Campuses, hospital grounds and business parks need to carry people a few stops at a time, all day, on routes too short and too quiet to pay for a driver. They want a driverless electric shuttle bus with eight belted seats. It shares narrow roads with walkers and cyclists, so it must notice a small child standing against any side before it moves off. It must still steer and brake after either low-voltage supply has failed.

The maker builds special vehicles and sells them through regional dealers. Dealers service the buses with ordinary workshop tools and a two-post lift, and they don't want to stock a different spare for every corner. The maker cuts, folds, saws, bends, welds, machines and paints in house, and also forms and routes plastics and wood. Suppliers cast, forge, mould, extrude, spin, print and stamp, and provide glass, foam, electronics and standard vehicle units.

The bus stands outdoors all year, from -20 to 40 °C in full sun, and is washed with a hose. Depots have direct-current posts with GB/T 20234 plugs. The rear number plate measures 440 x 140 mm.

| Need | Target or limit |
|---|---|
| Built a year | 200 |
| Riders; payload | 8 seated; 750 kg |
| Top speed | 40 km/h |
| Drive, to suit the dealers' test gear | 60 kW, 350 V |
| Start fully laden on a slope | 15% |
| Distance on a charge | at least 100 km |
| Full charge | at most 2 h |
| Length, width, height over everything | at most 6.2, 2.65, 3.0 m |
| Turning circle between kerbs | at most 16 m |
| Laden mass, for park bridges | at most 5.0 t |
| Floor above the road | at most 430 mm |
| Clear door width | at least 1.0 m |
| Cost to build | at most €120,000 |

# The design

## Loads first

I budget 3,300 kg for the empty bus. With 750 kg of payload and some growth I size for 4,200 kg.

Starting on 15% takes 4,200 x 9.81 x 0.148 = 6.1 kN, plus 0.5 kN of rolling drag. On tyres of 357 mm radius that is about 2,360 N m at the wheels. Braking at 0.8 g, with 60% of it in front, puts 9.9 kN on each front tyre. The lower ball joint sits 212 mm above the road and the upper one 502 mm, so the lower arm feels 9.9 x 502/290 = 17 kN.

For range I reckon 0.5 kWh/km at shuttle speeds, half of it for climate and computers. A 70 kWh pack with 60 kWh usable gives about 120 km.

## A low floor over a big battery

The pack is about 1.4 x 2.3 x 0.14 m, or 0.46 m³. The bays under the seats hold only some 0.34 m³ together, and I want them dry for computers and 12 V batteries. So the pack hangs between the axles, from 180 to 323 mm above the road, and the finished floor lies at 383 mm. The wheelbase is 3,750 mm.

The frame is sawn and bent S355 tube, MAG-welded and coated. Aluminium would save mass that the 5 t limit doesn't ask for, and the cost aim decides for steel. The sills are 120 x 60 x 4. With 1,500 kg between the axles at 3 g, each carries 22 kN over 2.87 m: 7.9 kN m on the 36,700 mm³ left at the door keepers' tapped holes is 215 MPa, without help from the side frames.

With no driver there is hardly a front, so most pieces serve both ends, turned by 180°. That halves much of the tooling and the dealers' spares.

## Running gear

Motors in the hubs would need two inverters and add unsprung mass. A beam axle would carry the 118 kg drive unit unsprung and need a different front end. I use double wishbones at all four corners and one bought electric axle at the rear. Its 350 N m peak through 10:1 gives 3,500 N m. Rated torque of 195 N m gives 60 kW at top speed.

The unit stands on three rubber bushes. On their 270 mm base alone, peak torque would load the single one with 3,500/0.27 = 13 kN, and they are rated at 8. A torque link 475 mm higher brings the pull down to at most 7.4 kN.

The wishbones are 20 mm plate, laser-cut, with bored seats for press-in ball joints. They swing ±10°, about 70 mm at the wheel. At full bump the ball carries about 17 kN, 130 mm outboard of the damper. That bends some 180 mm of plate to about 185 MPa, before counting the rib beneath. The knuckles are sand-cast ductile iron, because three tapered seats, a hub bore and the caliper's mount meet in one lump.

The front wheels steer 39° inside and 33° outside. Steering all four would turn tighter, but 3,750/sin 33° is 6.9 m, so the circle is already about 14 m. Turning both tyres at standstill takes some 730 N m. The tie rods act 128 mm behind the kingpins, so that is 5.7 kN, and perhaps 10 kN at full lock, where the levers shrink. The rack gives 14 kN at peak. It has two windings, one on each 12 V rail. One winding alone gives about half of that, which steers a rolling bus but may not reach full lock at standstill. That stays open: the rack needs stronger windings, or the buyer must be asked whether this will do.

The brakes are split by axle, with a pressure unit on each rail. Each rail has its own 140 A converter and battery, and one converter should carry the steady load of both. I put that at 130 A, which leaves only 7%, so it must be added up from the units' data.

## Seeing the kerb

A lidar over the middle of the roof looks across eaves 0.77 m out and 2.44 m high. Even at the 3.0 m limit it first sees the road 4.1 m from the centreline, which hides a child beside the bus. So a hollow arm at each corner carries cameras and a tilted near-field lidar outside the flank, and the front pair also carry an upright lidar.

The arms are investment-cast A356 with 5 mm walls, because one closed shape must hold bosses, camera seats and cables. Taking 10 kg at 5 g and 270 mm out, each of the two upper M8 screws pulls about 1 kN.

## A door that clears the flank

Swinging leaves would sweep 0.6 m of pavement. Folding ones would take cabin floor. I choose two leaves that plug out 100 mm and then slide 600 mm each.

- **Plug:** seal squeeze and a 5% crossfall ask for roughly 260 N. The electric cylinder gives 400 at peak, and the door's header runs on two profile-rail guides.
- **Slide:** bringing two leaves, allowed 40 kg each, to 0.2 m/s in 0.3 s takes 53 N, plus about 20 of friction. The motor is rated for 100 N. One screw with left- and right-hand threads moves both leaves, so on a hill their weights balance.
- **Bolts:** each lifts a 0.14 kg plunger and has 40 N at peak. Shot, it should hold 3 kN across the leaf's foot. Over the 40 mm down to the keeper that bends its 14 mm pin to 3,000 x 40/269 = 446 MPa, so it has to be of hardened steel.

Swinging columns guide the feet of the leaves. The leaf frames are welded aluminium box.

## Skin and cabin

A press tool at, say, €100,000 spread over 1,000 buses puts €100 on each bus for every shape of panel. A forming tool at a tenth of that puts on €10. So the large panels are vacuum-formed ASA, 4.5 mm thick, trimmed on the router and painted. Steps must slope so that they leave the tool. The tight fascia and bumper corners are injection-moulded, 3 mm thick, and the fascia corners' steep edges have draft.

ASA grows far more than steel. In full sun at 40 °C it nears 70 °C, and a 2,360 mm eaves cover gains 2,360 x 80e-6 x 50 = 9.4 mm. I bond it on elastic beads 6 mm thick and leave a 12 mm joint at mid-length. That growth takes nearly four fifths of the joint, more than its sealant can follow, so the joint must be widened or the covers parted again before release.

Trays and brackets are laser-cut plate with tapped holes. Floor and table are routed plywood, linings are flame-retardant ABS, and seat pads are moulded foam. I buy glass, hubs, brakes, dampers, power electronics and the roof air conditioner.

## Leads that move

Each brake hose is held by three clips. It bows free for wheel travel and hangs in a loop beside the kingpin for lock. Each door leaf is fed by a coiled cord on a guide wire. Its 52 turns of 14 mm hold 2.3 m of cord, and the coil stretches from 215 to 815 mm.

## Building and mending it

The frame is welded and coated first. Running gear follows, then electrics and roof unit, floor and skin, sensor arms, cabin, door and glass. The battery and wheels come last. The decks over the end bays are coated on the bench and enter through the doorway.

For service the pack drops on twelve M12 bolts. Lifting points for a two-post lift aren't in the model yet, and have to be placed clear of it. The fascias and the roof fairing's top unscrew. A lid in each deck opens onto fuses and fillers, and lets the inverter and charge unit out.

## Check against the brief

- **Riders and payload:** eight belted places; 750 kg is in the sums. Belt anchorages are to be tested.
- **Speed and drive:** met by rating, 40 km/h, 60 kW, 350 V.
- **15% start:** met, 3,500 N m against 2,360.
- **Range:** about 120 km, to be tested.
- **Charge:** 125 A at 350 V through the GB/T 20234 inlet is 44 kW, so 1.6 h before any taper; to be tested.
- **Size:** met, 5.55 x 2.38 x 2.65 m over plate, arms and roof screws.
- **Rear plate:** met, 440 x 140 mm on a recess floor of 556 x 192.
- **Turning circle:** met, about 14 m.
- **Laden mass:** met, about 4,190 kg. The pieces add up to some 3,440 kg empty, 140 over my budget.
- **Floor:** met, 383 mm.
- **Door:** met, 1,194 mm between the feet of the grab rails.
- **Seeing a child; one dead supply:** provided for, to be tested; full lock at standstill on one winding stays open.
- **Heat and washing:** joints, seals and drains are provided, but the eaves' joint is too narrow for full sun and must change; the rest is to be tested.
- **Cost; 200 a year:** not costed; parts and shop hours have to be worked out before release. Steel tube, formed skins and shared ends serve it.

Weak spots remain. Four tyres carry 4,360 kg, only 4% more than the laden bus, so each wheel must be weighed. The drive unit and uneven seating can push one past its 1,090 kg. At 40 km/h a van tyre may carry 25% more, 1,090 x 1.25 = 1,360 kg, at the pressure its maker sets for that; rims may not, so I buy rims rated at 1,400 kg. The doorway is under 1.7 m high and has no ramp; whether wheelchairs must board is a question for the buyer, still unanswered. Taller riders can knock their heads on its upper edge, and guarding them is a need still missed: the model has no soft foam pad there, which holds up its release. The pad's shape and fixing have to be worked out, as it takes a little more of the height and the shut door leaves only 14 mm beside the lining's outer edge. The wishbone ribs hang to 147 mm above the road. Bonded panels must be cut free to replace them. There are some 400 different pieces, and several large ones need their edges brushed by hand.

design.py (build123d, millimetres) builds the pieces and their assembly, and ends with product, the parts list, where each made piece names the folder of its shop programs. Part 1 of 8:

FILE: design.py
"""Driverless electric shuttle bus, 5.5 m, eight seats. x is to its right, y forward, z up; front and rear share their pieces."""

import math
from bisect import bisect
from collections import namedtuple
from functools import cache
from itertools import accumulate

from build123d import *


# ---- Main sizes
AXLE_Y, WHEEL_X, HUB_Z = 1875, 855, 357
TYRE_W, RIM_R, RIM_W = 235, 241, 190  # 235/50 R19C on a 7.5J rim, which lies behind the wheel cover
ARCH_R = 432
FRAME_X, BOND_T = 888, 6  # outer face of the cage, and the elastic beads on it, which let the panels grow in the sun
SKIN, GAP, BUTT = 4.5, 4, 0.2  # wall of the formed panels; open seams, and butt joints along narrow panels
CANT_JOINT, PILLAR_JOINT, PANEL_JOINT = 12, 6, 3  # expansion joints, the first two filled flush and painted over
MOULDED, JOGGLE = 3, 10  # wall of the moulded corners; depth of the lands behind the seams
EDGE_DRAFT = (5, 2)  # degrees that a fascia corner's edges lean from its mould's pull, across and downward
LAND_X, LAND_W = FRAME_X + BOND_T + SKIN, 25
PANE_T, SCREEN_T, REFLECTOR_T, BOND_LINE = 5, 6, 3, 0.05

# ---- Body lines
FLANK_X = 922
FLARE, FLARE_R = 58, (450, 610, 670)  # radius of the lip, and of the foot beside and above the wheel
END_ROWS = [  # height, half length, sweep-back at SWEEP_X, corner radius
    (100, 2771, 113, 170), (340, 2772, 113, 170), (500, 2772, 113, 155), (610, 2770, 113, 142), (680, 2751, 115, 135),
    (765, 2712, 118, 128), (876, 2671, 120, 120), (992, 2652, 120, 112), (1210, 2632, 119, 100), (1600, 2586, 108, 90),
    (2000, 2514, 84, 90), (2200, 2474, 72, 76), (2300, 2453, 68, 56), (2700, 2370, 60, 56)]
SWEEP_X = 700
ROOF_Z, ROOF_DROP, ROOF_END, ROOF_CROWN, BROW_R = 2536, 230, 2400, 96, 140
SEAM_X = 774  # between roof or screen and the side covers
BAY_Y = 646  # half of the centre bay
SKIRT_Z, WAIST_Z, PILLAR_Z, GLASS_TOP = 212, 876, 1400, 2240
GLASS_END, WAIST_Y, WAIST_END_Z = 2160, 1150, 1208
WINDOW = [(WAIST_Y, WAIST_Z, 120), (GLASS_END, WAIST_END_Z, 300), (GLASS_END, 2072, 200), (1450, GLASS_TOP, 2500)]
REVEAL = [(-62, 923), (-38, 921), (-7, LAND_X), (70, LAND_X)]  # inset from the glass's edge, x
SKIRT = [(1170, 60, 0), (1060, 474, 130)]
SKIRT_BEAD = [(-136, 924), (-110, 920), (-88, LAND_X), (-77, LAND_X), (-56, 915), (-24, 917), (-6, LAND_X), (60, LAND_X)]
FLAP_SECTION = [(205, 913), (242, 909), (258, LAND_X), (305, LAND_X), (380, 908), (408, 908), (422, LAND_X), (490, LAND_X)]
FLAP_Z, HATCH_Z = 222, 628
EAVES_SEAM = [(2060, 1964), (2460, 2198)]
SCREEN_Z, SCREEN_TOP, SCREEN_DROOP = 992, 2283, 78
SCREEN_EDGE = [(560, 488), (636, 512), (757, 557), (860, 618), (992, 681), (1090, 721), (1212, 749), (1400, 769), (1560, SEAM_X), (2300, SEAM_X)]  # z, x
LAMP_Z = (636, 798)
LAMP_END = [(2385, LAMP_Z[1], 40), (2475, LAMP_Z[0], 110)]
LAMP_WALL_Y, LAMP_DEEP, LAMP_WALL, LAMP_DRAFT, LAMP_FLANGE, LAMP_WINDOW = 2476, 2150, 2.5, 1.5, (164, 96), (134, 72)  # the housing behind each lens
LAMP_FILLET = 1.5  # inside the housing, round its back
REFLECTOR_FILM, PLATE_LAMP, PLATE_LAMP_D = 0.5, (130, 605), 12  # the lamps lie under the brow of the plate's recess
WING_SEAM = [(2200, 597), (2421, 735)]
BUMPER_Z, FASCIA_X = (185, 335), 510
LIGHT_BAND_Z, NOSE_FLOOR, PLATE_PLINTH = 768, 2512, 320
NUMBER_PLATE, NUMBER_PLATE_T = (-290, 290, 196, 326), 3
RADAR_RECESS = (162, 402, 604, 9, 18)  # half width, bottom, top, depth, width of the slope
PLATE_RECESS = (312, 362, 622, 26, 34)  # takes a 440 x 140 number plate
CHARGE_FLAP = [(1945, 1000, 25), (2165, 972, 50), (2195, 1148, 35), (2045, 1150, 60), (1950, 1100, 30)]
FLAP_LOCK, SIDE_CAMERA = (2124, 1057), (2215, 1040)
SONARS, SONAR_Z, SONAR_D = (556, 748, 878), 464, 24
HUMP_X, HUMP_Y, HUMP_Z, HUMP_CORNER, HUMP_R, HUMP_LEAN = 739, 1275, (2398, 2650), 250, 50, 0.06
HUMP_SEAM, HUMP_DROP, HUMP_SPLIT, HUMP_CROWN_R = 804, 92, 694, 34000
HUMP_RECESS, HUMP_SUNK = [(990, -90, 0), (950, 156, 70)], 26
FAN_PITCH, FAN_D, FAN_COWL, OUTLET_GASKET = (480, 700), 380, 48, 12
VENT_W, VENT_PITCH, VENT_RIB, INTAKE_X, INTAKE_L = 20, 28, 16, range(520, 633, 28), 170  # 0.28 m2 of outlets and 0.26 of intakes
HUMP_SCREWS, HUMP_MOUNT_H = [(x, y) for x in (-480, 480) for y in (-720, -80, 80, 720)], 20
ROOF_START = HUMP_Y - 4

# ---- Sensor arms
POD_ROOT_X, POD_ROOT_Y, POD_ROOT_T = 814, (2258, 2366), 10
POD_PLAN = [(POD_ROOT_X, POD_ROOT_Y[0], 0), (950, POD_ROOT_Y[0], 120), (1126, 2318, 30), (1186, 2378, 30), (1186, 2482, 48),
            (1050, 2482, 60), (960, POD_ROOT_Y[1], 130), (POD_ROOT_X, POD_ROOT_Y[1], 0)]
POD_Z, POD_RIM, POD_LIP, POD_WALL, POD_CHIN = (1858, 1990), 20, 4, 5, 28
POD_CHIN_PLAN = [(1092, 2312, 16), *POD_PLAN[2:5], (1092, 2482, 16)]
POD_SEAM_W = 2  # an upright seam line between the stacked cameras and the side camera
POD_MID = (sum(POD_ROOT_Y) / 2, 1916)
POD_BOLTS, POD_DOWELS, POD_CABLE_D = (50, 70), [(POD_MID[0], POD_MID[1] + s * 30) for s in (-1, 1)], 25
LID_SCREWS, LID_DOWELS = [(955, 2268), (1073, 2307), (1179, 2398), (1080, 2475)], [(1013, 2285), (1018, 2433)]  # they surround the lidar
POD_CAMERAS = [((1112, 2482, 1947), (0, 1, 0)), ((1112, 2482, 1901), (0, 1, 0)), ((1160, 2352, 1947), (1, -1, 0))]
POD_EYE, LID_EDGE_R = (1186, 2421, 1947), 8
POD_PLATE_T, LID_GASKET = 6, (3, 2)  # a gasket is (free, squeezed)
LID_TOP = POD_Z[1] + LID_GASKET[1]
LID_DOWEL, LID_SPACER = (5, 30), (10, 5.3)  # the lid is screwed down on steel spacers, and its gasket only seals
TOP_LIDAR, NEAR_LIDAR, LIDAR_PITCH = (1100, 2404), (1042, 2372), 48

# ---- Wheels
COVER_X, COVER_WALL, COVER_SCREW_R, COVER_PHASE = 966, 3, 163, 18
COVER_SECTION = [(0, 55), (22, 55), (60, 48), (90, 41), (102, 27), (110, 27), (116, 32), (277, 13), (283, -12)]
COVER_POCKET = [(262, -8, 14), (262, 16, 14), (195, 19, 30), (128, 36, 14), (130, 12, 90), (128, -11, 14)]  # radius, angle from the screw, corner
COVER_WINDOW = [(248, -5, 6), (248, 13, 6), (198, 14, 6), (198, -5, 6)]
TREAD_BLOCKS, TREAD_GROOVES = 60, (-62, -22, 22, 62)

# ---- Frame; box sections are (width, height, wall)
RAIL, BOX, PILLAR, BOW, ROOF_BOX, CRASH_BOX = (60, 120, 4), (60, 60, 4), (40, 60, 3), (40, 40, 4), (40, 80, 3), (40, 120, 3)
SHEET_T, PLATE_T, HEAVY_T = 2, 8, 15
EDGE_BREAK = 0.3  # on the cut edges that a hand meets under the bus
CAGE_X, INNER_X, SILL_X, RAIL_X = FRAME_X - PILLAR[0] / 2, FRAME_X - PILLAR[0], FRAME_X - RAIL[0] / 2, 280
CABIN_X = INNER_X - 4  # half width of floor, decks and shelves
FRAME_Z, UPPER_Z, DECK_Z, SKIRT_RAIL_Z = 245, 700, 930, 555
RAIL_Z, FLOOR_Z, BEAM_Z = FRAME_Z + BOX[1], FRAME_Z + RAIL[1], DECK_Z - RAIL[1]
LINER_R, LINER_X, LINER_Z = 438, (560, 965), HUB_Z + 38
CABIN_Y, CORNER_Y, CORNER_X = AXLE_Y - LINER_R - SHEET_T, AXLE_Y + LINER_R + SHEET_T + PILLAR[0] / 2, 844
WALL_Y, PILLAR_Y, POST_Y, BEAM_Y, WEB_Y = CABIN_Y - RAIL[0], 665, 194, 228, 176
DECK_Y = AXLE_Y - BEAM_Y - RAIL[0] / 2
CRASH_Y, CRASH_KNEE, CRASH_TIP, CRASH_R = 2660, 480, (830, 2470), 300
CAGE_OUT = PILLAR[1] / 2 - LAND_W  # the cage's centre line runs so far outside the glass's edge
BOW_Z = GLASS_TOP + CAGE_OUT + PILLAR[1] / 2
ROOF_PLATE_Z, ROOF_RAIL_X, ROOF_PLATE = BOW_Z + BOW[1] + ROOF_BOX[1], 560, (795, 1300)
BEARERS, BOWS, END_BOW = range(-1070, 1071, 535), (-1130, -790, 790, 1130), (1950, 2127)
LOOM_Z, LOOM_X, WALL_LOOM_Z, TOP_LOOM_Z = 275, range(-180, 181, 40), 640, 2190
CRADLE, CRADLE_BOLTS = (620, 440), (2 * RAIL_X, 140)
CLAMP_HOLE_D = 6.5  # for the screws that hold a plate on the mill
CRADLE_CLAMPS, STAY_CLAMPS, PIVOT_CLAMPS = (420, 360), [(560, 2660), (720, 2590), (870, 2420)], [(360, 310), (345, 570)]
RAIL_SLEEVE, ROOF_SLEEVE, LOOM_D = (22, 3, BOX[1] - BOX[2]), (16, 2, ROOF_BOX[1] - ROOF_BOX[2]), 25  # crush tubes: diameter, wall, length
SEAT_BAR, SEAT_X, SEAT_BOLTS, PLINTH_BOLTS = (50, 15), CABIN_X / 2, (-200, 0, 200), (-402, 402)
BELT_Y, BELT_BOLTS, BELT_THREAD = 1510, (-355, 0, 355), (11.11, 1.27)  # an anchorage behind each hip, 7/16-20 UNF, to UN R14
SEAT_BOLT_Y, SEAT_Z = WALL_Y + SEAT_BAR[0] / 2, UPPER_Z + SEAT_BAR[1] + SHEET_T
FASCIA_RIB_X, FASCIA_SCREWS = 412, [(2565, 385), (2600, 385)]
BEAD_DEPTH, GLAZING_T = 14, 3
SILL_BEAD_Z, WAIST_BEAD_Z, SKIRT_BEAD_Y = 280, WAIST_Z + 13, 840
CLOSER_Y, STAY_X, STAY_Z = (1230, CABIN_Y), 380, FRAME_Z - SHEET_T / 2  # the plates that carry the lower edges of service panels and bumpers
LINER_CAP_D, LINER_CAP_ANGLE = 130, 48  # a hand hole to each lamp's plug, bolts and aiming screws
SCREEN_BOX, SCREEN_BED, POST_STAY_Z, HEAD_STAY_X = (40, 25, 3), 17, 1780, 120  # the steel surround of each screen, and its depth under the skin
POST_LINE = [(668, 955), (746, 1150, 500), (SEAM_X, 1470, 2000), (SEAM_X, 2090)]  # x, z, radius
PANE_X = LAND_X + GLAZING_T

# ---- Suspension, steering, brakes and drive
PIVOT_X, BALL_X, BALL_Z, SWING = 395, 795, 145, 10  # of the lower wishbone; 10 degrees are 70 at the wheel
UPPER_IN, UPPER_BACK = 35, 18  # of the upper ball: 7 degrees of kingpin inclination, 3.5 of caster, and a scrub radius of 34
ARM_L, ARM_T, BALL_SEAT_D = BALL_X - PIVOT_X, 20, 60
PIVOT_L, PIVOT_D, BUSH_D, BUSH_L, BUSH_FLANGE, PIVOT_TUBE_D, SHIM_T, PIVOT_BOLT = 380, 40, 50, 80, 6, 70, 3, 20
ARM_RIB = [(ARM_L - 44, 18), (42, 150)]
PIVOT_TUBE_L = PIVOT_L - 2 * BUSH_FLANGE - 0.4
DAMPER_Y, DAMPER_X, TOWER_X, EYE_H, EYE_W = 68, 665, 470, 45, 40
LOW_EYE, TOP_EYE = (DAMPER_X, HUB_Z - BALL_Z + ARM_T / 2 + EYE_H), (TOWER_X, BEAM_Z - EYE_H)
DAMPER_L = math.dist(LOW_EYE, TOP_EYE)
SPRING_WIRE, SPRING_D, SPRING_FITTED = 20, 120, 260
SPRING_SEAT = DAMPER_L - EYE_H - SPRING_FITTED
BAR_D, BAR_X, BAR_Y, BAR_LUG_Y, BAR_R, BAR_RISE, CLAMP_X, CLAMP_PITCH = 30, 515, 400, 104, 90, 24, 360, 70
BAR_BUSH_D, BAR_LUG_H, LINK_EYE_W = 44, 26, 24
BAR_Z = RAIL_Z + PLATE_T + BAR_RISE
KNUCKLE_Z, KNUCKLE_DRAFT, LUG_Y, STEER_T, HUB_D = (30, 55), 2, (80, 106), 22, 96
KNUCKLE_HALF = [(94, 38, 8), (132, 42, 18), (132, 84, 18), (62, 86, 20), (46, 111, 14), (-62, 111, 14), (-86, 60, 40), (-170, 30, 14)]
Stud = namedtuple("Stud", "ball rise shank grip thread")  # radius of the ball, its height over the lug, wide end and length of the taper, thread
BALL_STUD, TIE_END = Stud(22.5, BALL_Z - LUG_Y[1], 30, LUG_Y[1] - LUG_Y[0], 20), Stud(16, 24, 20, STEER_T, 14)
STUD_TAPER, TAPER_DRAW, FINE_PITCH = 1 / 10, 0.6, 1.5
HUB_BOLTS, CALIPER_BOLTS, KNUCKLE_CLAMPS = (104, 90), [(108, -62), (108, 62)], [(75, 0), (-74, 44), (-74, -44)]
FLANGE_Z, WHEEL_FACE, WHEEL_PCD, PILOT_D = (90, 108), 115, 130, 84
STEER_ARM, TIE_RISE, TIE_SOCKET, RACK_TRAVEL = (-139, -47), TIE_END.rise + STEER_T / 2, 40, 73  # 39 degrees at the inner wheel, 33 at the outer
LOCK_SWING = (1.35, 0.1)  # at full lock the leaning kingpins push the inner and the outer wheel down, and their wishbones yield so far
RACK_Y, RACK_Z, RACK_END = AXLE_Y + STEER_ARM[0], HUB_Z + TIE_RISE, PIVOT_X + STEER_ARM[1] - TIE_SOCKET
RACK_BOLTS, TOE_BLOCK = (340, 90), (50, 40)
BRAKE_HOSE_D, CLIP_W, CLIP_REACH, CLIP_RISE = 7, 15, 19, 7  # a lined P-clip holds the hose so far beside its M6 screw and off the face
PIVOT_CLIP, ARM_CLIPS = (375, 450), [((90, -25), -90), ((358, -5), 60)]  # their tapped holes in the pivot plate and in the upper wishbone, with the hose's heading
GEARS = (88, 22, 75, 30)  # pitch radii: final wheel, its pinion, layshaft wheel, motor pinion; 10 to 1
LAY_Y, MOTOR_Y, MOTOR_R, AXLE_HALF = sum(GEARS[:2]), sum(GEARS), 130, 230
MOUNTS, MOUNT_D, MOUNT_W, FOOT_T = [(130, 135), (130, -135), (-170, -135)], 60, 34, 12
TORQUE_X, TORQUE_EYES, TORQUE_CLAMPS = MOUNTS[0][0], [(0, 0), (BEAM_Y, 0)], [(70, 0), (BEAM_Y - 70, 0)]

# ---- Door and charge flap
PLUG, LEAF_TRAVEL, LEAF_BOX, LEAF_Y, LEAF_Z = 100, 600, (30, 50, 3), (16, 630), (420, 2210)
LEAF_X, HANGER_Z, HANGER_H, HANGER_ARM_Y, HANGER_SCREWS = FRAME_X - LEAF_BOX[0] / 2, 2165, 75, (10, 30), (35, 44, (102, 0))
GUIDE_RAIL, GUIDE_BLOCK, BLOCK_HOLES = (20, 18), (63, 92, 30), (53, 40)  # a size 20 profile rail and its long flanged block
PLUG_RAIL_X, PLUG_RAIL_SCREWS, TRACK_HALF, TRACK_SCREWS = (595, 795), (620, 770), 820, range(-750, 751, 300)
HEADER, HEADER_X, HEADER_HALF, PLUG_BLOCK_X, TRACK_BLOCK_Y = (80, 120, 8), 600, 930, 645, (62, 162)
DOOR_MOTOR_D, DOOR_SCREW_D, DOOR_LEAD, NUT_Y, NUT_RISE, PLUG_DRIVE_SCREWS, PLUG_DRIVE_Y = 58, 20, 25, (205, 245), 55, (400, 500), 40
CHANNEL, CHANNEL_Y, CHANNEL_Z, FORK_Z, THRESHOLD = (30, 30, 4), 2, 484, 2096, (343, 6 + BOND_T)
GUIDE_PIVOT, GUIDE_L, GUIDE_T, COLUMN, COLUMN_Z = (INNER_X - 34, 730), 174, 12, (30, 3), (451, 2078)  # plugged out, the arm is 42 degrees short of dead centre
FORK_ROLLER, TRAILING_EDGE = (14, 15), (8, 14)
HANGER_TAB_T, BOLT_D, BOLT_STROKE, BOLT_CASE, BOLT_SCREWS, BOLT_LEAD_Z = 12, 14, 20, (24, 43, 160), (90, 140), 2100
KEEPER_SCREWS, BOLT_LEAD_D = [(870, 78), (870, 118)], 10
CORD_D, COIL_D, COIL_TURNS, COIL_X, COIL_Y, COIL_DROP = 4, 14, 52, 662, (15, 230), 25  # each leaf's coiled cord: its mean diameter, and where it lies under the header when shut
GUIDE_WIRE_D, WIRE_POST_Y = 2, 900
SHOULDER, PLAIN_BUSH_D, ROLLER_D, ROLLER_BORE, ROLLER_H = (10, 16), 11, 21.5, 10.2, 15.6  # an ISO 7379 shoulder screw
FLAP_HINGE, FLAP_KNUCKLES, INLET, INLET_PITCH = (1925, FLANK_X - 14), (1025, 1075), (2050, 1045), 72

# ---- Cabin
HATCH, HATCH_OPENING, HATCH_SCREWS, RISER_HATCH_Z = (630, 326), (580, 298), (604, 250), 549
SHELF_BAY, SHELF_LAP, SHELF_SCREW_Y = (490, 2000), 30, (2030, 2250, 2470)  # half width and near edge of the opening over the deck's lid
FLOOR_T, FLOOR_Y, LINING_T, SHELF_Z, SHELF_T, CEILING_END_Z = 18, 1078, 3, 1200, 12, 2060
SEAT_W, SEAT_BACK_Y, SEAT_LEAN, PAN_T, CUSHION, BACKREST = 770, 1545, 12, 3, (490, 110), (490, 105)
TABLE, TABLE_ARMS, TABLE_SCREWS, CUPS = (900, 640, 24), (-200, 200), (-750, -300), [(-90, 190), (-90, -190)]
TABLE_Z = WAIST_Z + LAND_W
GRAB_D, GRAB_Z, GRAB_OUT, GRAB_R, GRAB_PITCH, GRAB_FOOT_T, GRAB_PAD_T = 30, (1000, 1950), 105, 60, 70, 4, 10
CONTROLS_Z = STOP_BUTTON_Z, RELEASE_Z, DOOR_BUTTON_Z, INTERCOM_Z = 1750, 1525, 1300, 1150
GRAB_Y, CONTROL_SCREWS, CONTROL_BASE = 620, [(0, -42), (0, 42)], 4  # the rail stands beside the controls
OUTER_CONTROL, CONTROL_D = (1375, 850), 22  # button ahead of the door and release behind it, 100 clear of the open leaves, in 22.3 holes to IEC 60947-5-1
CEILING_SCREW_X, COVE_X, COVE_Z, COVE_SCREW, DOME_CAMERA, HAMMER = 330, 520, 2068, (535, 9), (520, 2200), (520, 1800)

# ---- Electrics; each unit is (x, y, z of its foot), (length, depth, height), sockets
BATTERY, BATTERY_Z, BATTERY_RAIL_X, BATTERY_RAIL = (700, 1150), (180, 323), 735, (50, 20)
BATTERY_BOLTS = range(-1000, 1001, 400)
LOW_TRAY_Z, TOP_TRAY_Z, SEAT_TRAY_Z, LAMP_SEAT_Z = RAIL_Z + PLATE_T, UPPER_Z + PLATE_T, FLOOR_Z + PLATE_T, 672
Unit = namedtuple("Unit", "at size sockets turn spigots", defaults=[0, ()])  # spigots: the sockets that take a coolant hose
DISTRIBUTOR = Unit((0, 2360, TOP_TRAY_Z), (300, 260, 130), 6)
INVERTER = Unit((-370, 2360, TOP_TRAY_Z), (300, 260, 110), 7, spigots=(3, 4))
CHARGER = Unit((370, 2360, TOP_TRAY_Z), (300, 260, 100), 2)
CONVERTER = Unit((180, 2500, LOW_TRAY_Z), (260, 200, 120), 2)
RADIATOR = Unit((0, 2515, LOW_TRAY_Z), (720, 60, 330), 0)
PUMP = Unit((-160, 2380, TOP_TRAY_Z), (130, 110, 100), 3, spigots=(0, 2))
TANK = Unit((200, 2380, TOP_TRAY_Z), (220, 150, 150), 2, spigots=(0, 1))
RESERVOIR = Unit((0, 2430, TOP_TRAY_Z), (80, 100, 150), 2)
SOUNDER = Unit((0, 2375, LOW_TRAY_Z), (100, 50, 50), 1)
HORN = Unit((165, 2375, LOW_TRAY_Z), (90, 50, 50), 1)
RADAR = Unit((0, 2605, LOW_TRAY_Z), (140, 40, 250), 1)
BRAKE_UNIT = Unit((115, AXLE_Y + 50, FRAME_Z), (170, 130, 260), 4, 90)
COMPUTER = Unit((-400, 1230, SEAT_TRAY_Z), (220, 440, 180), 5, 90)
AUX_BATTERY = Unit((400, 1230, SEAT_TRAY_Z), (175, 350, 190), 4, -90)
SENSOR_HUB = Unit((0, 1990, DECK_Z + SHEET_T), (300, 140, 60), 7, 180)
NAVIGATION = Unit((-300, 1990, DECK_Z + SHEET_T), (140, 120, 60), 3, 180)
BODY_UNIT = Unit((600, 1190, SEAT_TRAY_Z), (170, 110, 60), 4, 180)
LAMP_UNIT = Unit((710, 2440, LAMP_SEAT_Z), (140, 60, 90), 1)
EAR, SOCKET_PITCH, SOCKET_L, LUG_T = (24, 6), 40, 15, 4
COOLANT_HOSE, DRAIN_HOSE = (24, 16), (16, 12)  # outside, and the bore that fits the spigots
DRAIN_D, DRAIN_BORE, DRAIN_L, DRAIN_FLANGE = DRAIN_HOSE[1], 9.5, 25, (22, 2)
CORNER_DRAIN, DOWNPIPE, BROW_HOLE = (725, 1250), (745, 2275), (700, 2195)
ANTENNA, ANTENNA_PLATE = (250, 1400, 2470), 160  # under the plastic roof cap, above all the steel of the body
BAFFLE_TAPS, BAFFLE_SCREWS, BAFFLE_LOOM_Z, LAMP_LOOM = (690, 270), [(2302, 760), (2302, 890)], 675, (2190, 890)
COOLER, COOLER_BOLT_Y, ROOF_LOOM, WEEP_Y = (520, 800, 190), 400, (650, 740), 740
AIR_OPENING, COOLER_GASKET = (-300, 300, 150, 550, 30), (6, 4)
AUX_EARTH, CASE_EARTHS = (175, 1120), [(0, 2618), (-220, 2618), (220, 2618), (105, 2330), (-225, 2330), (60, 2230), (225, 2230)]  # one strap to a screw
BOARD, BOARD_T, BOARD_HOLES, STANDOFF_H = (140, 90), 1.6, (130, 80), 8
BOARD_PLUGS, ETHERNET_X = {"supply": -50, "traction": -26, "steering": -3, "body": 20, "stop": 36, "hold": 52}, -30
PLUG_PEG_Y, JACK_PEGS = 40.4, (11.4, -34)  # holes for the pegs of Micro-Fit 3.0 sockets and of an RJ45 jack
WIDE_PLUGS, PEG_PITCH = ("supply", "hold"), 4.7  # sockets that are four pins wide have two pegs
CONTROLLER_AT, CONTROLLER_SCREWS, CONTROLLER_H = (330, 1220, SEAT_TRAY_Z), (186, 70), 40
POD_HUB, POD_LOOM, DECK_LOOM, SEAT_LOOM_Y = (950, POD_MID[0]), (765, POD_MID[0]), (0, 2170), 1300
CHARGE_LOOM = [(x, 2160) for x in (350, 390, 430)]  # plus, minus, and earth with the signal cores
CHARGE_CORE_D, RAIL_LEAD_D, EARTH_STRAP_D = 14, 12, 7  # 35 mm2 screened for each pole of the charge current, 50 mm2 out and back for each 12 V rail, 16 mm2 to bond a case
DECK_LID_Y, DECK_OPENING, DECK_LAP = 2377, (1110, 290), 28  # right under the shelf's hatch: over the fillers and fuses, and wide enough to lift out inverter and charger
DECK_LID_SCREWS = [*((x, side * (DECK_OPENING[1] + DECK_LAP) / 2) for x in range(-460, 461, 230) for side in (-1, 1)), *((side * (DECK_OPENING[0] + DECK_LAP) / 2, 0) for side in (-1, 1))]

# ---- Screws and nuts by thread: across the head, its height
HEADS = {
    "ISO4017": {6: (10, 4), 8: (13, 5.3), 10: (16, 6.4), 12: (18, 7.5), 14: (21, 8.8), 16: (24, 10), 20: (30, 12.5)},
    "ISO4762": {5: (8.5, 5), 6: (10, 6), 8: (13, 8), 14: (21, 14)},
    "ISO7380": {3: (5.7, 1.65), 4: (7.6, 2.2), 5: (9.5, 2.75), 6: (10.5, 3.3), 8: (14, 4.4), 10: (17.5, 5.5)},
    "TAPPING": {4.8: (9.1, 4), 6.3: (12, 5.2)},
    "ISO7040": {8: (13, 9.5), 10: (16, 11.4), 12: (18, 14.4), 14: (21, 17), 16: (24, 19.6), 24: (36, 18)}}
PITCH = {3: 0.5, 4: 0.7, 5: 0.8, 6: 1, 8: 1.25, 10: 1.5, 12: 1.75, 14: 2, 16: 2, 20: 2.5}
FLANGE_NUTS = {14: (21, 15.9, 29.9), 20: (30, 22.4, 42.8)}  # ISO 12126: across the flats, height, flange


# ======== Drawing aids
ON_END = (Align.CENTER, Align.CENTER, Align.MIN)


def outline(corners, inset=0, z=0):
    """Lines and arcs round corners (x, y, radius) that run anticlockwise, drawn smaller by inset."""
    points = [Vector(c[0], c[1], z) for c in corners]
    runs = []
    for k, corner in enumerate(corners):
        into, out = (points[k] - points[k - 1]).normalized(), (points[(k + 1) % len(points)] - points[k]).normalized()
        turn = math.atan2(into.cross(out).Z, into.dot(out))
        left = Vector(-into.Y - out.Y, into.X + out.X).normalized()
        tip, hand = points[k] + left * (inset / math.cos(turn / 2)), math.copysign(1, turn)
        if len(corner) > 2 and corner[2]:
            radius = max(corner[2] - inset * hand, 1)
            leg = radius * abs(math.tan(turn / 2))
            runs.append([tip - into * leg, tip + left * (hand * radius * (1 / math.cos(turn / 2) - 1)), tip + out * leg])
        else:
            runs.append([tip])
    edges = []
    for run, following in zip(runs, runs[1:] + runs[:1]):
        edges += [Edge.make_three_point_arc(*run)] if len(run) == 3 else []
        edges += [Edge.make_line(run[-1], following[0])] if (run[-1] - following[0]).length > 1e-6 else []
    return edges


def rounded(corners, inset=0):
    return Face(Wire(outline(corners, inset)))


def ruled(outlines):
    """A loft through level outlines, with true planes and cones between them."""
    faces = [Face(Wire(outlines[0])), Face(Wire(outlines[-1]))]
    for first, second in zip(outlines, outlines[1:]):
        for a, b in zip(first, second):
            if a.geom_type == GeomType.LINE:
                faces.append(Face(Wire.make_polygon([a @ 0, a @ 1, b @ 1, b @ 0])))
            elif math.dist(tuple(a.arc_center)[:2], tuple(b.arc_center)[:2]) < 1e-4:
                axis = Axis(a.arc_center, (a @ 0 - a.arc_center).cross(a % 0))
                faces.append(Face.revolve(Edge.make_line(a @ 0, b @ 0), math.degrees(a.length / a.radius), axis))
            else:
                faces.append(Face.make_surface_from_curves(a, b))
    return Solid(Shell(faces))


def both_ways(half):
    """The corners of a symmetric outline from those of its right half, bottom first."""
    return [*half, *((-c[0], *c[1:]) for c in reversed(half))]


def oblong(x0, x1, y0, y1, radius=0):
    return [(x0, y0, radius), (x1, y0, radius), (x1, y1, radius), (x0, y1, radius)]


def centred(width, height, radius=0, centre=(0, 0)):
    return oblong(centre[0] - width / 2, centre[0] + width / 2, centre[1] - height / 2, centre[1] + height / 2, radius)


def faired(*runs):
    """A face bounded by runs of points: a spline through each run, and straight lines between them."""
    edges = []
    for run, following in zip(runs, runs[1:] + runs[:1]):
        edges += [Edge.make_spline([Vector(p) for p in run])] if len(run) > 1 else []
        edges.append(Edge.make_line(run[-1], following[0]))
    face = Face(Wire(edges))
    return face if face.normal_at().Z > 0 else -face


def beside(line, distance):
    """The polyline that runs at a distance to the right of another."""
    points = [Vector(p) for p in line]
    ways = [(b - a).normalized() for a, b in zip(points, points[1:])]
    moved = [p + Vector(a.Y + b.Y, -a.X - b.X) * (distance / (1 + a.dot(b))) for p, a, b in zip(points, ways[:1] + ways, ways + ways[-1:])]
    return [(p.X, p.Y) for p in moved]


def softened(line, radius):
    """A polyline with its sharper corners broken as by a radius."""
    points = [Vector(p) for p in line]
    out = [points[0]]
    for before, corner, after in zip(points, points[1:], points[2:]):
        a, b = (corner - before).normalized(), (after - corner).normalized()
        turn = math.degrees(math.atan2(a.cross(b).Z, a.dot(b)))
        count = math.ceil(abs(turn) / (4 if radius > 20 else 12 if turn < 0 else 18))
        if count < 2:
            out.append(corner)
            continue
        facet = 2 * radius * math.tan(math.radians(abs(turn) / count / 2))
        out.append(corner - a * (radius * math.tan(math.radians(abs(turn) / 2)) - facet / 2))
        for k in range(1, count):
            out.append(out[-1] + a.rotate(Axis.Z, turn * k / count) * facet)
    return [(p.X, p.Y) for p in (*out, points[-1])]


def steps(first, last, count):
    return [first + (last - first) * k / count for k in range(count + 1)]


def polar(radius, degrees, centre=(0, 0)):
    return centre[0] + radius * math.cos(math.radians(degrees)), centre[1] + radius * math.sin(math.radians(degrees))


def grid(width, height, centre=(0, 0)):
    return [(centre[0] + a * width / 2, centre[1] + b * height / 2) for a in (-1, 1) for b in (-1, 1)]


def ease(t):
    t = min(max(t, 0), 1)
    return t * t * (3 - 2 * t)


def read_off(rows, at):
    """The values of a table between its rows, on a smooth curve that doesn't overshoot them."""
    at = min(max(at, rows[0][0]), rows[-1][0])
    k = min(bisect(rows, (at, math.inf)), len(rows) - 1) - 1
    before, a, b, after = rows[max(k - 1, 0)], rows[k], rows[k + 1], rows[min(k + 2, len(rows) - 1)]
    span = b[0] - a[0]
    t, values = (at - a[0]) / span, []
    for i in range(1, len(a)):
        rate = (b[i] - a[i]) / span
        near = [(q[i] - p[i]) / (q[0] - p[0]) if p is not q else rate for p, q in ((before, a), (b, after))]
        start, end = (2 * r * rate / (r + rate) if r * rate > 0 else 0 for r in near)
        values.append(a[i] + (b[i] - a[i]) * t * t * (3 - 2 * t) + span * t * (1 - t) * ((1 - t) * start - t * end))
    return values


def other_hand(piece):
    with BuildPart() as part:
        add(piece)
        mirror(about=Plane.YZ, mode=Mode.REPLACE)
    return part.part


def turned(outer, inner=()):
    """A body of revolution about z from its (radius, z) points, bottom first, and those of its bore."""
    back = list(reversed(inner)) or [(0, z) for r, z in (outer[-1], outer[0]) if r]
    with BuildPart() as part:
        with BuildSketch(Plane.XZ):
            Polygon(*outer, *back, align=None)
        revolve(axis=Axis.Z)
    return part.part


def block(x, y, z, radius=0):
    """A box between limits, with its upright edges rounded."""
    return Solid.extrude(Pos(0, 0, z[0]) * rounded(oblong(*x, *y, radius)), (0, 0, z[1] - z[0]))


def rod(d, start, end):
    way = Vector(end) - Vector(start)
    return Solid.make_cylinder(d / 2, way.length, Plane(start, z_dir=way))


def peg(d, z0, z1, at=(0, 0)):
    return rod(d, (*at, z0), (*at, z1))


def plate(corners, thickness, holes=(), openings=()):
    """A flat piece about its middle plane; holes are (diameter, centres)."""
    with BuildPart() as part:
        with BuildSketch():
            add(rounded(corners))
            if openings:
                add([rounded(opening) for opening in openings], mode=Mode.SUBTRACT)
            for d, centres in holes:
                with Locations(*centres):
                    Circle(d / 2, mode=Mode.SUBTRACT)
        extrude(amount=thickness / 2, both=True)
    return part.part


def pierced(piece, holes):
    """Holes are (mouth, direction, diameter, depth, thread pitch or 0)."""
    with BuildPart() as part:
        add(piece)
        for size in sorted({hole[2] for hole in holes}):
            add([rod(d, at, Vector(at) + Vector(way) * depth) for at, way, d, depth, _ in holes if d == size], mode=Mode.SUBTRACT)
    return part.part


Fold = namedtuple("Fold", "line width thickness radius")  # middle line of the section, and the inside radius of its bends


def folded(fold, *cuts):
    def side(line):
        ways = [Vector(b) - Vector(a) for a, b in zip(line, line[1:])]
        radii = [0, *(fold.radius + fold.thickness * (a.cross(b).Z > 0) for a, b in zip(ways, ways[1:])), 0]
        return [(*point, radius) for point, radius in zip(beside(line, fold.thickness / 2), radii)]
    with BuildPart() as part:
        extrude(rounded(side(fold.line) + side(fold.line[::-1])), amount=fold.width / 2, both=True)
        if cuts:
            add(cuts, mode=Mode.SUBTRACT)
    return part.part


def bent(path, section):
    """Tube or bar along level corners (x, y, radius); the section's x lies in the plane of the bends."""
    line = Wire(outline(path)[:-1])
    with BuildPart() as part:
        sweep(Plane(line @ 0, Vector(0, 0, 1).cross(line % 0), line % 0) * section, line)
    return part.part


# ======== Places. A piece is placed once, at the front right, and repeated from there.
HERE, TURN, FLIP = Pos(), Rot(0, 0, 180), Rot(180, 0, 0)
OUTWARD, FORWARD = Plane.YZ.location, Plane((0, 0, 0), (-1, 0, 0), (0, 1, 0)).location


def across(place, own="x"):
    """The place on the other side of the bus; own is the piece's axis along which it is symmetric, or mirrored."""
    plane = Plane(place)
    origin, x, z = (Vector(-v.X, v.Y, v.Z) for v in (plane.origin, plane.x_dir, plane.z_dir))
    return Plane(origin, -x if own == "x" else x, -z if own == "z" else z).location


def left(*places, own="x"):
    return [across(place, own) for place in places]


def rear(*places):
    return [TURN * place for place in places]


def sides(*places, own="x"):
    return [*places, *left(*places, own=own)]


def ends(*places):
    return [*places, *rear(*places)]


def corners(*places, own="x"):
    """Front right, front left, rear left, rear right."""
    return ends(*sides(*places, own=own))


def leaves(*places, own="x"):
    return [*places, *rear(*left(*places, own=own))]


def spots(base, points, z=0, turn=HERE):
    return [base * Pos(*point, z) * turn for point in points]


def point(place, *local):
    return tuple((place * Pos(*local)).position)


# ======== Screws and nuts
def hexagon(across_flats, z0, z1):
    return Solid.extrude(Pos(0, 0, z0) * rounded([polar(across_flats / math.sqrt(3), 60 * k) for k in range(6)]), (0, 0, z1 - z0))


def make_screw(standard, d, length):
    head, height = HEADS[standard][d]
    with BuildPart() as part:
        add(peg(d, -length, 0))
        if standard == "ISO4017":
            add(hexagon(head, 0, height))
        else:
            crown = [(head / 2, height)] if standard == "ISO4762" else [(head / 2, 0.2 * height), (0.42 * head, 0.6 * height), (0.26 * head, height)]
            add(turned([(head / 2, 0), *crown]))
            add(hexagon(d * (0.8 if standard == "ISO4762" else 0.62), 0.45 * height, height), mode=Mode.SUBTRACT)
    return part.part


def make_nut(d):
    across_flats, height = HEADS["ISO7040"][d]
    with BuildPart() as part:
        add([hexagon(across_flats, 0, 0.75 * height), peg(0.9 * across_flats, 0, height)])
        Hole(d / 2)
    return part.part


def make_flange_nut(d):
    across_flats, height, flange = FLANGE_NUTS[d]
    with BuildPart() as part:
        add([hexagon(across_flats, 0, 0.8 * height), peg(0.9 * across_flats, 0, height), peg(flange, 0, 0.15 * d)])
        Hole(d / 2)
    return part.part


def make_panel_nut(d):
    return plate([polar(d / 2 + 4, 60 * k) for k in range(6)], 4, [(d, [(0, 0)])])


def make_clinch_nut():
    return turned([(3.2, -0.9), (3.2, 0), (4.35, 0), (4.35, 2)], [(2.5, -0.9), (2.5, 2)])


def make_dowel(d=6, length=16):
    return turned([(0.4 * d, 0), (d / 2, 0.1 * d), (d / 2, length - 0.1 * d), (0.4 * d, length)])


def ring(outer, inner, z0, z1):
    return turned([(outer / 2, z0), (outer / 2, z1)], [(inner / 2, z0), (inner / 2, z1)])


# ======== The skin. Each panel is drawn as it lies on its forming tool: z is the pull.
FLANK = Plane.YZ
END = Plane((0, 0, 0), (-1, 0, 0), (0, 1, 0))
CORNER = Plane((0, 0, 0), (-1, 1, 0), (1, 1, 0))


def blend(a, b, radius):
    """The distance from two faces whose common edge is rounded."""
    return math.hypot(max(a + radius, 0), max(b + radius, 0)) + min(max(a, b) + radius, 0) - radius


@cache
def end_row(z):
    return read_off(END_ROWS, z)


def outside(x, y, z):
    """How far a point lies outside the body: flank with its flare, swept end and crowned roof, rounded into each other."""
    x, y = abs(x), abs(y)
    reach, sweep, radius = end_row(z)
    from_hub = math.hypot(y - AXLE_Y, max(z - HUB_Z, 0))
    foot = FLARE_R[1] + (FLARE_R[2] - FLARE_R[1]) * ease((z - HUB_Z) / ARCH_R)
    flank = x - FLANK_X - FLARE * ease((foot - from_hub) / (foot - FLARE_R[0]))
    end = y - reach + sweep * ((x / SWEEP_X) ** 2 + (x / SWEEP_X) ** 4) / 2
    roof = z - ROOF_Z + ROOF_DROP * (y / ROOF_END) ** 5 + ROOF_CROWN * (x / SEAM_X) ** 3.5
    return blend(flank, blend(end, roof, BROW_R), radius)


def on_skin(start, way, shape=outside):
    """Where a line from inside a shape leaves it, and the normal there."""
    way, run = [w / math.hypot(*way) for w in way], 0
    for _ in range(300):
        point = [s + w * run for s, w in zip(start, way)]
        miss = shape(*point)
        if abs(miss) < 1e-4:
            break
        run -= 0.7 * miss

    def rise(k, step):
        return shape(*(p + step * (i == k) for i, p in enumerate(point)))
    return Vector(point), Vector([rise(k, 0.1) - rise(k, -0.1) for k in range(3)]).normalized()


def on_end(x, z, shape=outside):
    return on_skin((x, 2000, z), (0, 1, 0), shape)


def on_flank(y, z, shape=outside):
    return on_skin((600, y, z), (1, 0, 0), shape)


def on_roof(x, y):
    return on_skin((x, y, 2000), (0, 0, 1))


def seen(plane, spot):
    """A spot of the skin, seen along a plane's normal."""
    return spot[0].dot(plane.x_dir), spot[0].dot(plane.y_dir)


def sunk(line, depth):
    return [spot - normal * depth for spot, normal in line]


def spline_chain(points, knots, span=5):
    """Splines of a few spans each, which run smoothly into one another."""
    gaps = [b - a for a, b in zip(knots, knots[1:])]
    chords = [(b - a) / gap for a, b, gap in zip(points, points[1:], gaps)]
    ways = [chords[0], *((a * after + b * before) / (before + after) for a, b, before, after in zip(chords, chords[1:], gaps, gaps[1:])), chords[-1]]
    ways[0], ways[-1] = chords[0] * 2 - ways[1], chords[-1] * 2 - ways[-2]
    breaks = [0, *range(span, len(gaps) - 1, span), len(gaps)]
    return [Edge.make_spline(points[a:b + 1], [ways[a], ways[b]], parameters=knots[a:b + 1], scale=False) for a, b in zip(breaks, breaks[1:])]


def surface(plane, sections, depth):
    """The faces and the rim of a loft through sections of the skin, so deep under it."""
    rows = [[Vector(p.dot(plane.x_dir), p.dot(plane.y_dir), p.dot(plane.z_dir)) for p in sunk(row, depth)] for row in sections]
    knots = [0, *accumulate(sum((row[i + 1] - row[i]).length for row in rows) / len(rows) for i in range(len(rows[0]) - 1))]
    chains = [spline_chain(row, knots) for row in rows]
    top = [Face.make_surface_from_curves(a, b) for first, second in zip(chains, chains[1:]) for a, b in zip(first, second)]
    return top, [*chains[0], *chains[-1], *(Edge.make_line(a[end], b[end]) for a, b in zip(rows, rows[1:]) for end in (0, -1))]


def lofted(plane, sections, wall):
    """All that lies under such a surface, a wall's depth in; or, for a pair of depths, all that lies between them."""
    if isinstance(wall, tuple):
        (outer, outer_rim), (inner, inner_rim) = (surface(plane, sections, depth) for depth in wall)
        return Solid(Shell([*outer, *inner, *map(Face.make_surface_from_curves, outer_rim, inner_rim)]))
    (top, rim), down = surface(plane, sections, wall), Vector(0, 0, -700)
    return Solid(Shell([*top, *(Face.extrude(edge, down) for edge in rim), *(Pos(down) * face for face in top)]))


def scoop(corners, profile, wall, radius=9):
    """A recess that follows an outline; the profile lists (inset, height) from its rim to its floor."""
    return ruled([outline(corners, inset, height) for inset, height in beside(softened(profile, radius), wall)[:-1]])

def panel(form, trim, floor, wall=SKIN, under=0):
    """A skin between two depths of a form, trimmed to an outline and cut off at a floor."""
    with BuildPart() as part:
        extrude(Pos(0, 0, floor) * trim, amount=600, dir=(0, 0, 1))
        add(form(under), mode=Mode.INTERSECT, clean=False)
        add(form(wall), mode=Mode.SUBTRACT, clean=False)
    return part.part


def lofted_panel(form, trim, floor, wall=SKIN, under=0):
    """A panel whose form is a plain loft, without recesses cut into it."""
    with BuildPart() as part:
        extrude(Pos(0, 0, floor) * trim, amount=600, dir=(0, 0, 1))
        add(form((under, wall)), mode=Mode.INTERSECT, clean=False)
    return part.part


def round_corner(z, first_y, last_x, counts):
    """A level section from the flank round the corner onto the end."""
    hub_x = FLANK_X - 170
    hub_y = on_end(FLANK_X - 60, z)[0].Y - 150
    fan = [on_skin((hub_x, hub_y, z), (*polar(1, a), 0)) for a in steps(0, 75, counts[1])]
    return [*(on_flank(y, z) for y in steps(first_y, hub_y, counts[0])[:-1]), *fan, *(on_end(x, z) for x in steps(fan[-1][0].X, last_x, counts[2])[1:])]


def either_side(half):
    return [*(-v for v in reversed(half) if v), *half]


def closing_in(first, last, count):
    """Stations across a step in the skin, with ever wider ones before and after it."""
    step = (last - first) / count
    return [*(first - step * k for k in (13, 7, 3, 1)), *steps(first, last, count), *(last + step * k for k in (1, 3, 7, 13))]


@cache
def screen_x(z):
    return read_off(SCREEN_EDGE, z)[0]


def screen_top(x):
    return SCREEN_TOP - SCREEN_DROOP * (x / SEAM_X) ** 4


# ---- Flanks
ARCH = oblong(AXLE_Y - ARCH_R, AXLE_Y + ARCH_R, -HUB_Z - ARCH_R, HUB_Z + ARCH_R, ARCH_R)
ARCH_FLOOR = 560


def reveal(wall):
    return scoop(both_ways(WINDOW), REVEAL, wall, 40)


@cache
def arch_form(wall):
    heights = [SKIRT_Z - 40, *steps(361, 601, 6), *steps(621, 1081, 23), *steps(1111, PILLAR_Z + 41, 11)]
    body = lofted(FLANK, [round_corner(z, BAY_Y - 40, ARCH_FLOOR - 40, (26, 5, 4)) for z in heights], wall)
    return body.cut(reveal(wall), scoop(both_ways(SKIRT), SKIRT_BEAD, wall))


CAMERA_HOLE = [(24, SIDE_CAMERA)]
CONTROL_HOLE = [(CONTROL_D + 0.3, OUTER_CONTROL)]
KERB_HOLES = CAMERA_HOLE + CONTROL_HOLE


def arch_trim(holes=(), charging=False):
    edge = [on_end(screen_x(z) + GAP / 2, z) for z in steps(LAMP_Z[1] - 30, PILLAR_Z, 10)]
    (wing_y, wing_z), wing_top = WING_SEAM
    with BuildSketch() as trim:
        add(faired([(BAY_Y + GAP / 2, SKIRT_Z)], [(wing_y, SKIRT_Z)], [(wing_y, wing_z)], [wing_top],
                   [(p.Y - SKIN / n.Y, p.Z) for p, n in edge], [(BAY_Y + GAP / 2, PILLAR_Z)]))
        for opening in (rounded(ARCH), rounded(both_ways(WINDOW), LAND_W), rounded([*LAMP_END, (2900, LAMP_Z[0]), (2900, LAMP_Z[1])])):
            add(opening, mode=Mode.SUBTRACT)
        for d, at in holes:
            with Locations(at):
                Circle(d / 2, mode=Mode.SUBTRACT)
        if charging:
            add(rounded(CHARGE_FLAP), mode=Mode.SUBTRACT)
        add(rounded(oblong(0, AXLE_Y, 0, HATCH_Z + (GAP if charging else PANEL_JOINT))), mode=Mode.SUBTRACT)  # all four lower panels are formed apart
    return trim.sketch


def service_trim():
    return rounded(oblong(BAY_Y + GAP / 2, AXLE_Y, SKIRT_Z, HATCH_Z)) - rounded(ARCH) - rounded(both_ways(SKIRT))


@cache
def plain_arch_panel():
    return panel(arch_form, arch_trim(), ARCH_FLOOR)


def holed_arch_panel(holes):
    with BuildPart() as part:
        add(plain_arch_panel(), clean=False)
        add([peg(d, FRAME_X, FLANK_X + FLARE, at) for d, at in holes], mode=Mode.SUBTRACT, clean=False)
    return part.part


def make_arch_panel_front_right():
    return holed_arch_panel(KERB_HOLES)


def make_arch_panel_front_left():
    return other_hand(holed_arch_panel(CAMERA_HOLE))


def make_arch_panel_rear_left():
    return panel(arch_form, arch_trim(charging=True), ARCH_FLOOR)


def make_arch_panel_rear_right():
    return other_hand(holed_arch_panel(CONTROL_HOLE))


@cache
def make_service_panel():
    return panel(arch_form, service_trim(), ARCH_FLOOR)


def make_service_panel_mirrored():
    return other_hand(make_service_panel())


@cache
def waist_form(wall):
    with BuildPart() as part:
        extrude(Pos(0, 0, 800) * rounded(oblong(-BAY_Y - 40, BAY_Y + 40, 430, 940)), amount=FLANK_X - wall - 800)
        add([reveal(wall), scoop(both_ways(SKIRT), SKIRT_BEAD, wall)], mode=Mode.SUBTRACT)
    return part.part


def make_waist_panel():
    return panel(waist_form, rounded(oblong(PANEL_JOINT - BAY_Y - GAP / 2, BAY_Y - GAP / 2, SKIRT[1][1], WAIST_Z + LAND_W)), 850)


DOOR_PANEL_Y = (LEAF_Y[0] + BAY_Y - GAP / 2) / 2


def make_door_panel():
    half = DOOR_PANEL_Y - LEAF_Y[0]
    return panel(waist_form, rounded(oblong(-half, half, SKIRT[1][1], WAIST_Z + LAND_W)), 850)


@cache
def flap_form(wall):
    section = beside(softened(FLAP_SECTION, 10), wall)
    with BuildPart() as part:
        with BuildSketch(Plane.YZ):
            Polygon((section[0][0], 800), (section[-1][0], 800), *reversed(section), align=None)
        extrude(amount=1200, both=True)
    return part.part


def skirt_flap(half):
    return panel(flap_form, rounded(oblong(-half, half, FLAP_Z, SKIRT[1][1] - GAP / 2)), 850)


def make_skirt_flap():
    return skirt_flap(BAY_Y / 2 - GAP)


def make_door_skirt():
    return skirt_flap(DOOR_PANEL_Y - LEAF_Y[0])


def skirt_end_trim():
    return rounded(both_ways(SKIRT), GAP / 2) & rounded(oblong(BAY_Y + GAP, AXLE_Y, FLAP_Z, WAIST_Z))


def make_skirt_end():
    return panel(flap_form, skirt_end_trim(), 850)


def make_skirt_end_mirrored():
    return other_hand(make_skirt_end())


@cache
def eaves_form(wall):
    sections = [[on_skin((600, 0.8 * y, 1920 + 0.3 * rise), (320, 0.2 * y, 0.7 * rise)) for y in [*steps(-60, 1900, 14), *steps(2000, 3200, 24)]]
                for rise in [*steps(0, 325, 10), *steps(340, 520, 15), *steps(540, 700, 6), *steps(750, 1200, 8)]]
    return lofted(FLANK, sections, wall).cut(reveal(wall))


def cant_trim():
    (y0, z0), (y1, z1) = EAVES_SEAM
    return rounded([(CANT_JOINT / 2, z0 + GAP), (y0, z0 + GAP), (y1, z1 + GAP), (y1, ROOF_Z), (CANT_JOINT / 2, ROOF_Z)]) - rounded(both_ways(WINDOW), LAND_W)


@cache
def make_cant_cover():
    return panel(eaves_form, cant_trim(), SEAM_X + GAP / 2)  # parted at mid-length to fit the router


def make_cant_cover_mirrored():
    return other_hand(make_cant_cover())


def make_cant_joint():
    return panel(eaves_form, rounded(oblong(-CANT_JOINT / 2, CANT_JOINT / 2, GLASS_TOP - LAND_W, ROOF_Z)), SEAM_X + GAP / 2)


@cache
def pillar_form(wall):
    body = lofted(FLANK, [round_corner(z, 2020, SEAM_X - 50, (3, 5, 2)) for z in steps(PILLAR_Z - 30, 2165, 12)], wall)
    return body.cut(reveal(wall))


POD_OPENING = oblong(POD_ROOT_Y[0] - POD_LIP, POD_ROOT_Y[1] + POD_LIP, *POD_Z, 5)


def pillar_trim():
    (y0, z0), (y1, z1) = EAVES_SEAM
    with BuildSketch() as trim:
        add(rounded([(y0, PILLAR_Z + PILLAR_JOINT), (y1 + 60, PILLAR_Z + PILLAR_JOINT), (y1, z1), (y0, z0)]))
        add(rounded(both_ways(WINDOW), LAND_W), mode=Mode.SUBTRACT)
        add(rounded(POD_OPENING, -GAP), mode=Mode.SUBTRACT)
    return trim.sketch


@cache
def make_pillar_cover():
    return panel(pillar_form, pillar_trim(), SEAM_X + GAP / 2)  # parted from the arch panel to fit the router


def make_pillar_cover_mirrored():
    return other_hand(make_pillar_cover())


@cache
def make_pillar_joint():
    return panel(pillar_form, rounded(oblong(GLASS_END - LAND_W, 2520, PILLAR_Z, PILLAR_Z + PILLAR_JOINT)), SEAM_X + GAP / 2)


def make_pillar_joint_mirrored():
    return other_hand(make_pillar_joint())


@cache
def make_eaves_joint():
    """Sunk, so that the seam shows."""
    (y0, z0), (y1, z1) = EAVES_SEAM
    return panel(eaves_form, rounded([(y0, z0 - BUTT), (y1, z1 - BUTT), (y1, z1 + GAP + BUTT), (y0, z0 + GAP + BUTT)]) - rounded(both_ways(WINDOW), LAND_W), SEAM_X + GAP / 2, under=1.5)


def make_eaves_joint_mirrored():
    return other_hand(make_eaves_joint())


@cache
def make_arm_seal():
    """It fills the pillar cover's opening round the arm and its lid."""
    near, far = POD_ROOT_Y
    with BuildSketch() as gap:
        add(rounded(POD_OPENING, -GAP - BUTT))
        for low, radius in ((POD_Z[0], 3.5), (LID_TOP - POD_RIM, LID_EDGE_R)):
            add(rounded(oblong(near - POD_LIP, far + POD_LIP, low, low + POD_RIM, radius)), mode=Mode.SUBTRACT)
        add(rounded(oblong(near, far, POD_Z[0] + POD_RIM / 2, LID_TOP - POD_RIM / 2)), mode=Mode.SUBTRACT)
    return panel(pillar_form, gap.sketch, SEAM_X + GAP / 2)


def make_arm_seal_mirrored():
    return other_hand(make_arm_seal())


# ---- Roof
def roof_shape(x, y, z):
    """The roof steps down at the brow to a land behind the screen."""
    return outside(x, y, z) + JOGGLE * ease((screen_top(x) + 19 - z) / 24)


@cache
def roof_form(wall):
    across = steps(-SEAM_X - 45, SEAM_X + 45, 20)
    brow = [math.degrees(math.atan2(screen_top(x) - 2000, on_end(x, screen_top(x))[0].Y - 2100)) for x in across]
    sections = [[on_roof(x, y) for x in across] for y in steps(ROOF_START - 60, 2100, 11)[:-1]]
    fans = [[*steps(90, a + 6, 12), *steps(a + 5, a - 3, 18), *steps(a - 4, 8, 4)] for a in brow]
    sections += [[on_skin((x, 2100, 2000), (0, *polar(1, a)), roof_shape) for x, a in zip(across, row)] for row in zip(*fans)]
    return lofted(Plane.XY, sections, wall)


def make_roof_cap():
    return lofted_panel(roof_form, rounded(oblong(GAP / 2 - SEAM_X, SEAM_X - GAP / 2, ROOF_START, 2500)), 2185)


STRIP_FLAT = (HUMP_X - 14, SEAM_X + 20)
STRIP = Plane((0, 0, 0), on_roof(STRIP_FLAT[1], 0)[0] - on_roof(STRIP_FLAT[0], 0)[0], y_dir=(0, 1, 0))


@cache
def strip_form(wall):
    return lofted(STRIP, [[on_roof(x, y) for y in steps(-40, ROOF_START + 40, 12)] for x in [*steps(510, 700, 10), *STRIP_FLAT]], wall)


def strip_trim():
    outer, end, centre = SEAM_X - GAP / 2, ROOF_START - PANEL_JOINT, (HUMP_X - HUMP_CORNER, HUMP_Y - HUMP_CORNER)
    corner = [polar(HUMP_CORNER, a, centre) for a in steps(72, 0, 8)]
    runs = [[(outer, y) for y in steps(GAP / 2, end, 4)], [(corner[0][0], end)], corner, [(HUMP_X, GAP / 2)]]
    return faired(*([seen(STRIP, on_roof(*at)) for at in run] for run in runs))


@cache
def make_roof_strip():
    return lofted_panel(strip_form, strip_trim(), 2185)


def make_roof_strip_mirrored():
    return other_hand(make_roof_strip())


def hump_shape(x, y, z):
    """The air conditioner's fairing droops toward its ends, and most at their corners."""
    x, y = abs(x), abs(y)
    wall = blend(x - HUMP_X, y - HUMP_Y, HUMP_CORNER) + HUMP_LEAN * (z - HUMP_Z[0])
    droop = HUMP_DROP * (max(y - HUMP_SEAM, 0) / (HUMP_Y - HUMP_SEAM)) ** 2.2 * (1 + 2 * (x / HUMP_X) ** 6)
    return blend(wall, z - HUMP_Z[1] + droop + x * x / (2 * HUMP_CROWN_R), HUMP_R)


@cache
def hump_top_form(wall):
    eaves = HUMP_X - HUMP_LEAN * (HUMP_Z[1] - HUMP_Z[0])
    slope = (eaves - 1.2 * HUMP_R) / HUMP_CROWN_R
    apex = HUMP_Z[1] + HUMP_CROWN_R * slope ** 2 / 2
    section = both_ways([(HUMP_X, HUMP_Z[0]), (eaves, apex - slope * eaves, HUMP_R)])
    with BuildPart() as part:
        extrude(Plane.XZ * rounded([*section[:2], (0, apex, HUMP_CROWN_R), *section[2:]], wall), amount=HUMP_SEAM + 20, both=True)
    return part.part


def hump_slots():
    """A round grille over each fan, and intakes along each side: x, and the centres of each slot's ends."""
    near, rows = (VENT_RIB + VENT_W) / 2, [VENT_PITCH * k for k in range(-6, 7)]
    grilles = [(x + u, y + side * near, y + side * round(math.sqrt(((FAN_D - VENT_W) / 2) ** 2 - u * u))) for x, y in grid(*FAN_PITCH)[1::2] for side in (-1, 1) for u in rows]
    pitch = INTAKE_L + VENT_RIB
    return grilles + [(side * x, VENT_W + k * pitch + near, VENT_W + (k + 1) * pitch - near) for side in (-1, 1) for x in INTAKE_X for k in range(4)]


def hump_holes():
    return [((*at, HUMP_Z[1]), (0, 0, -1), 8, 12, 0) for at in HUMP_SCREWS if at[1] > 0]
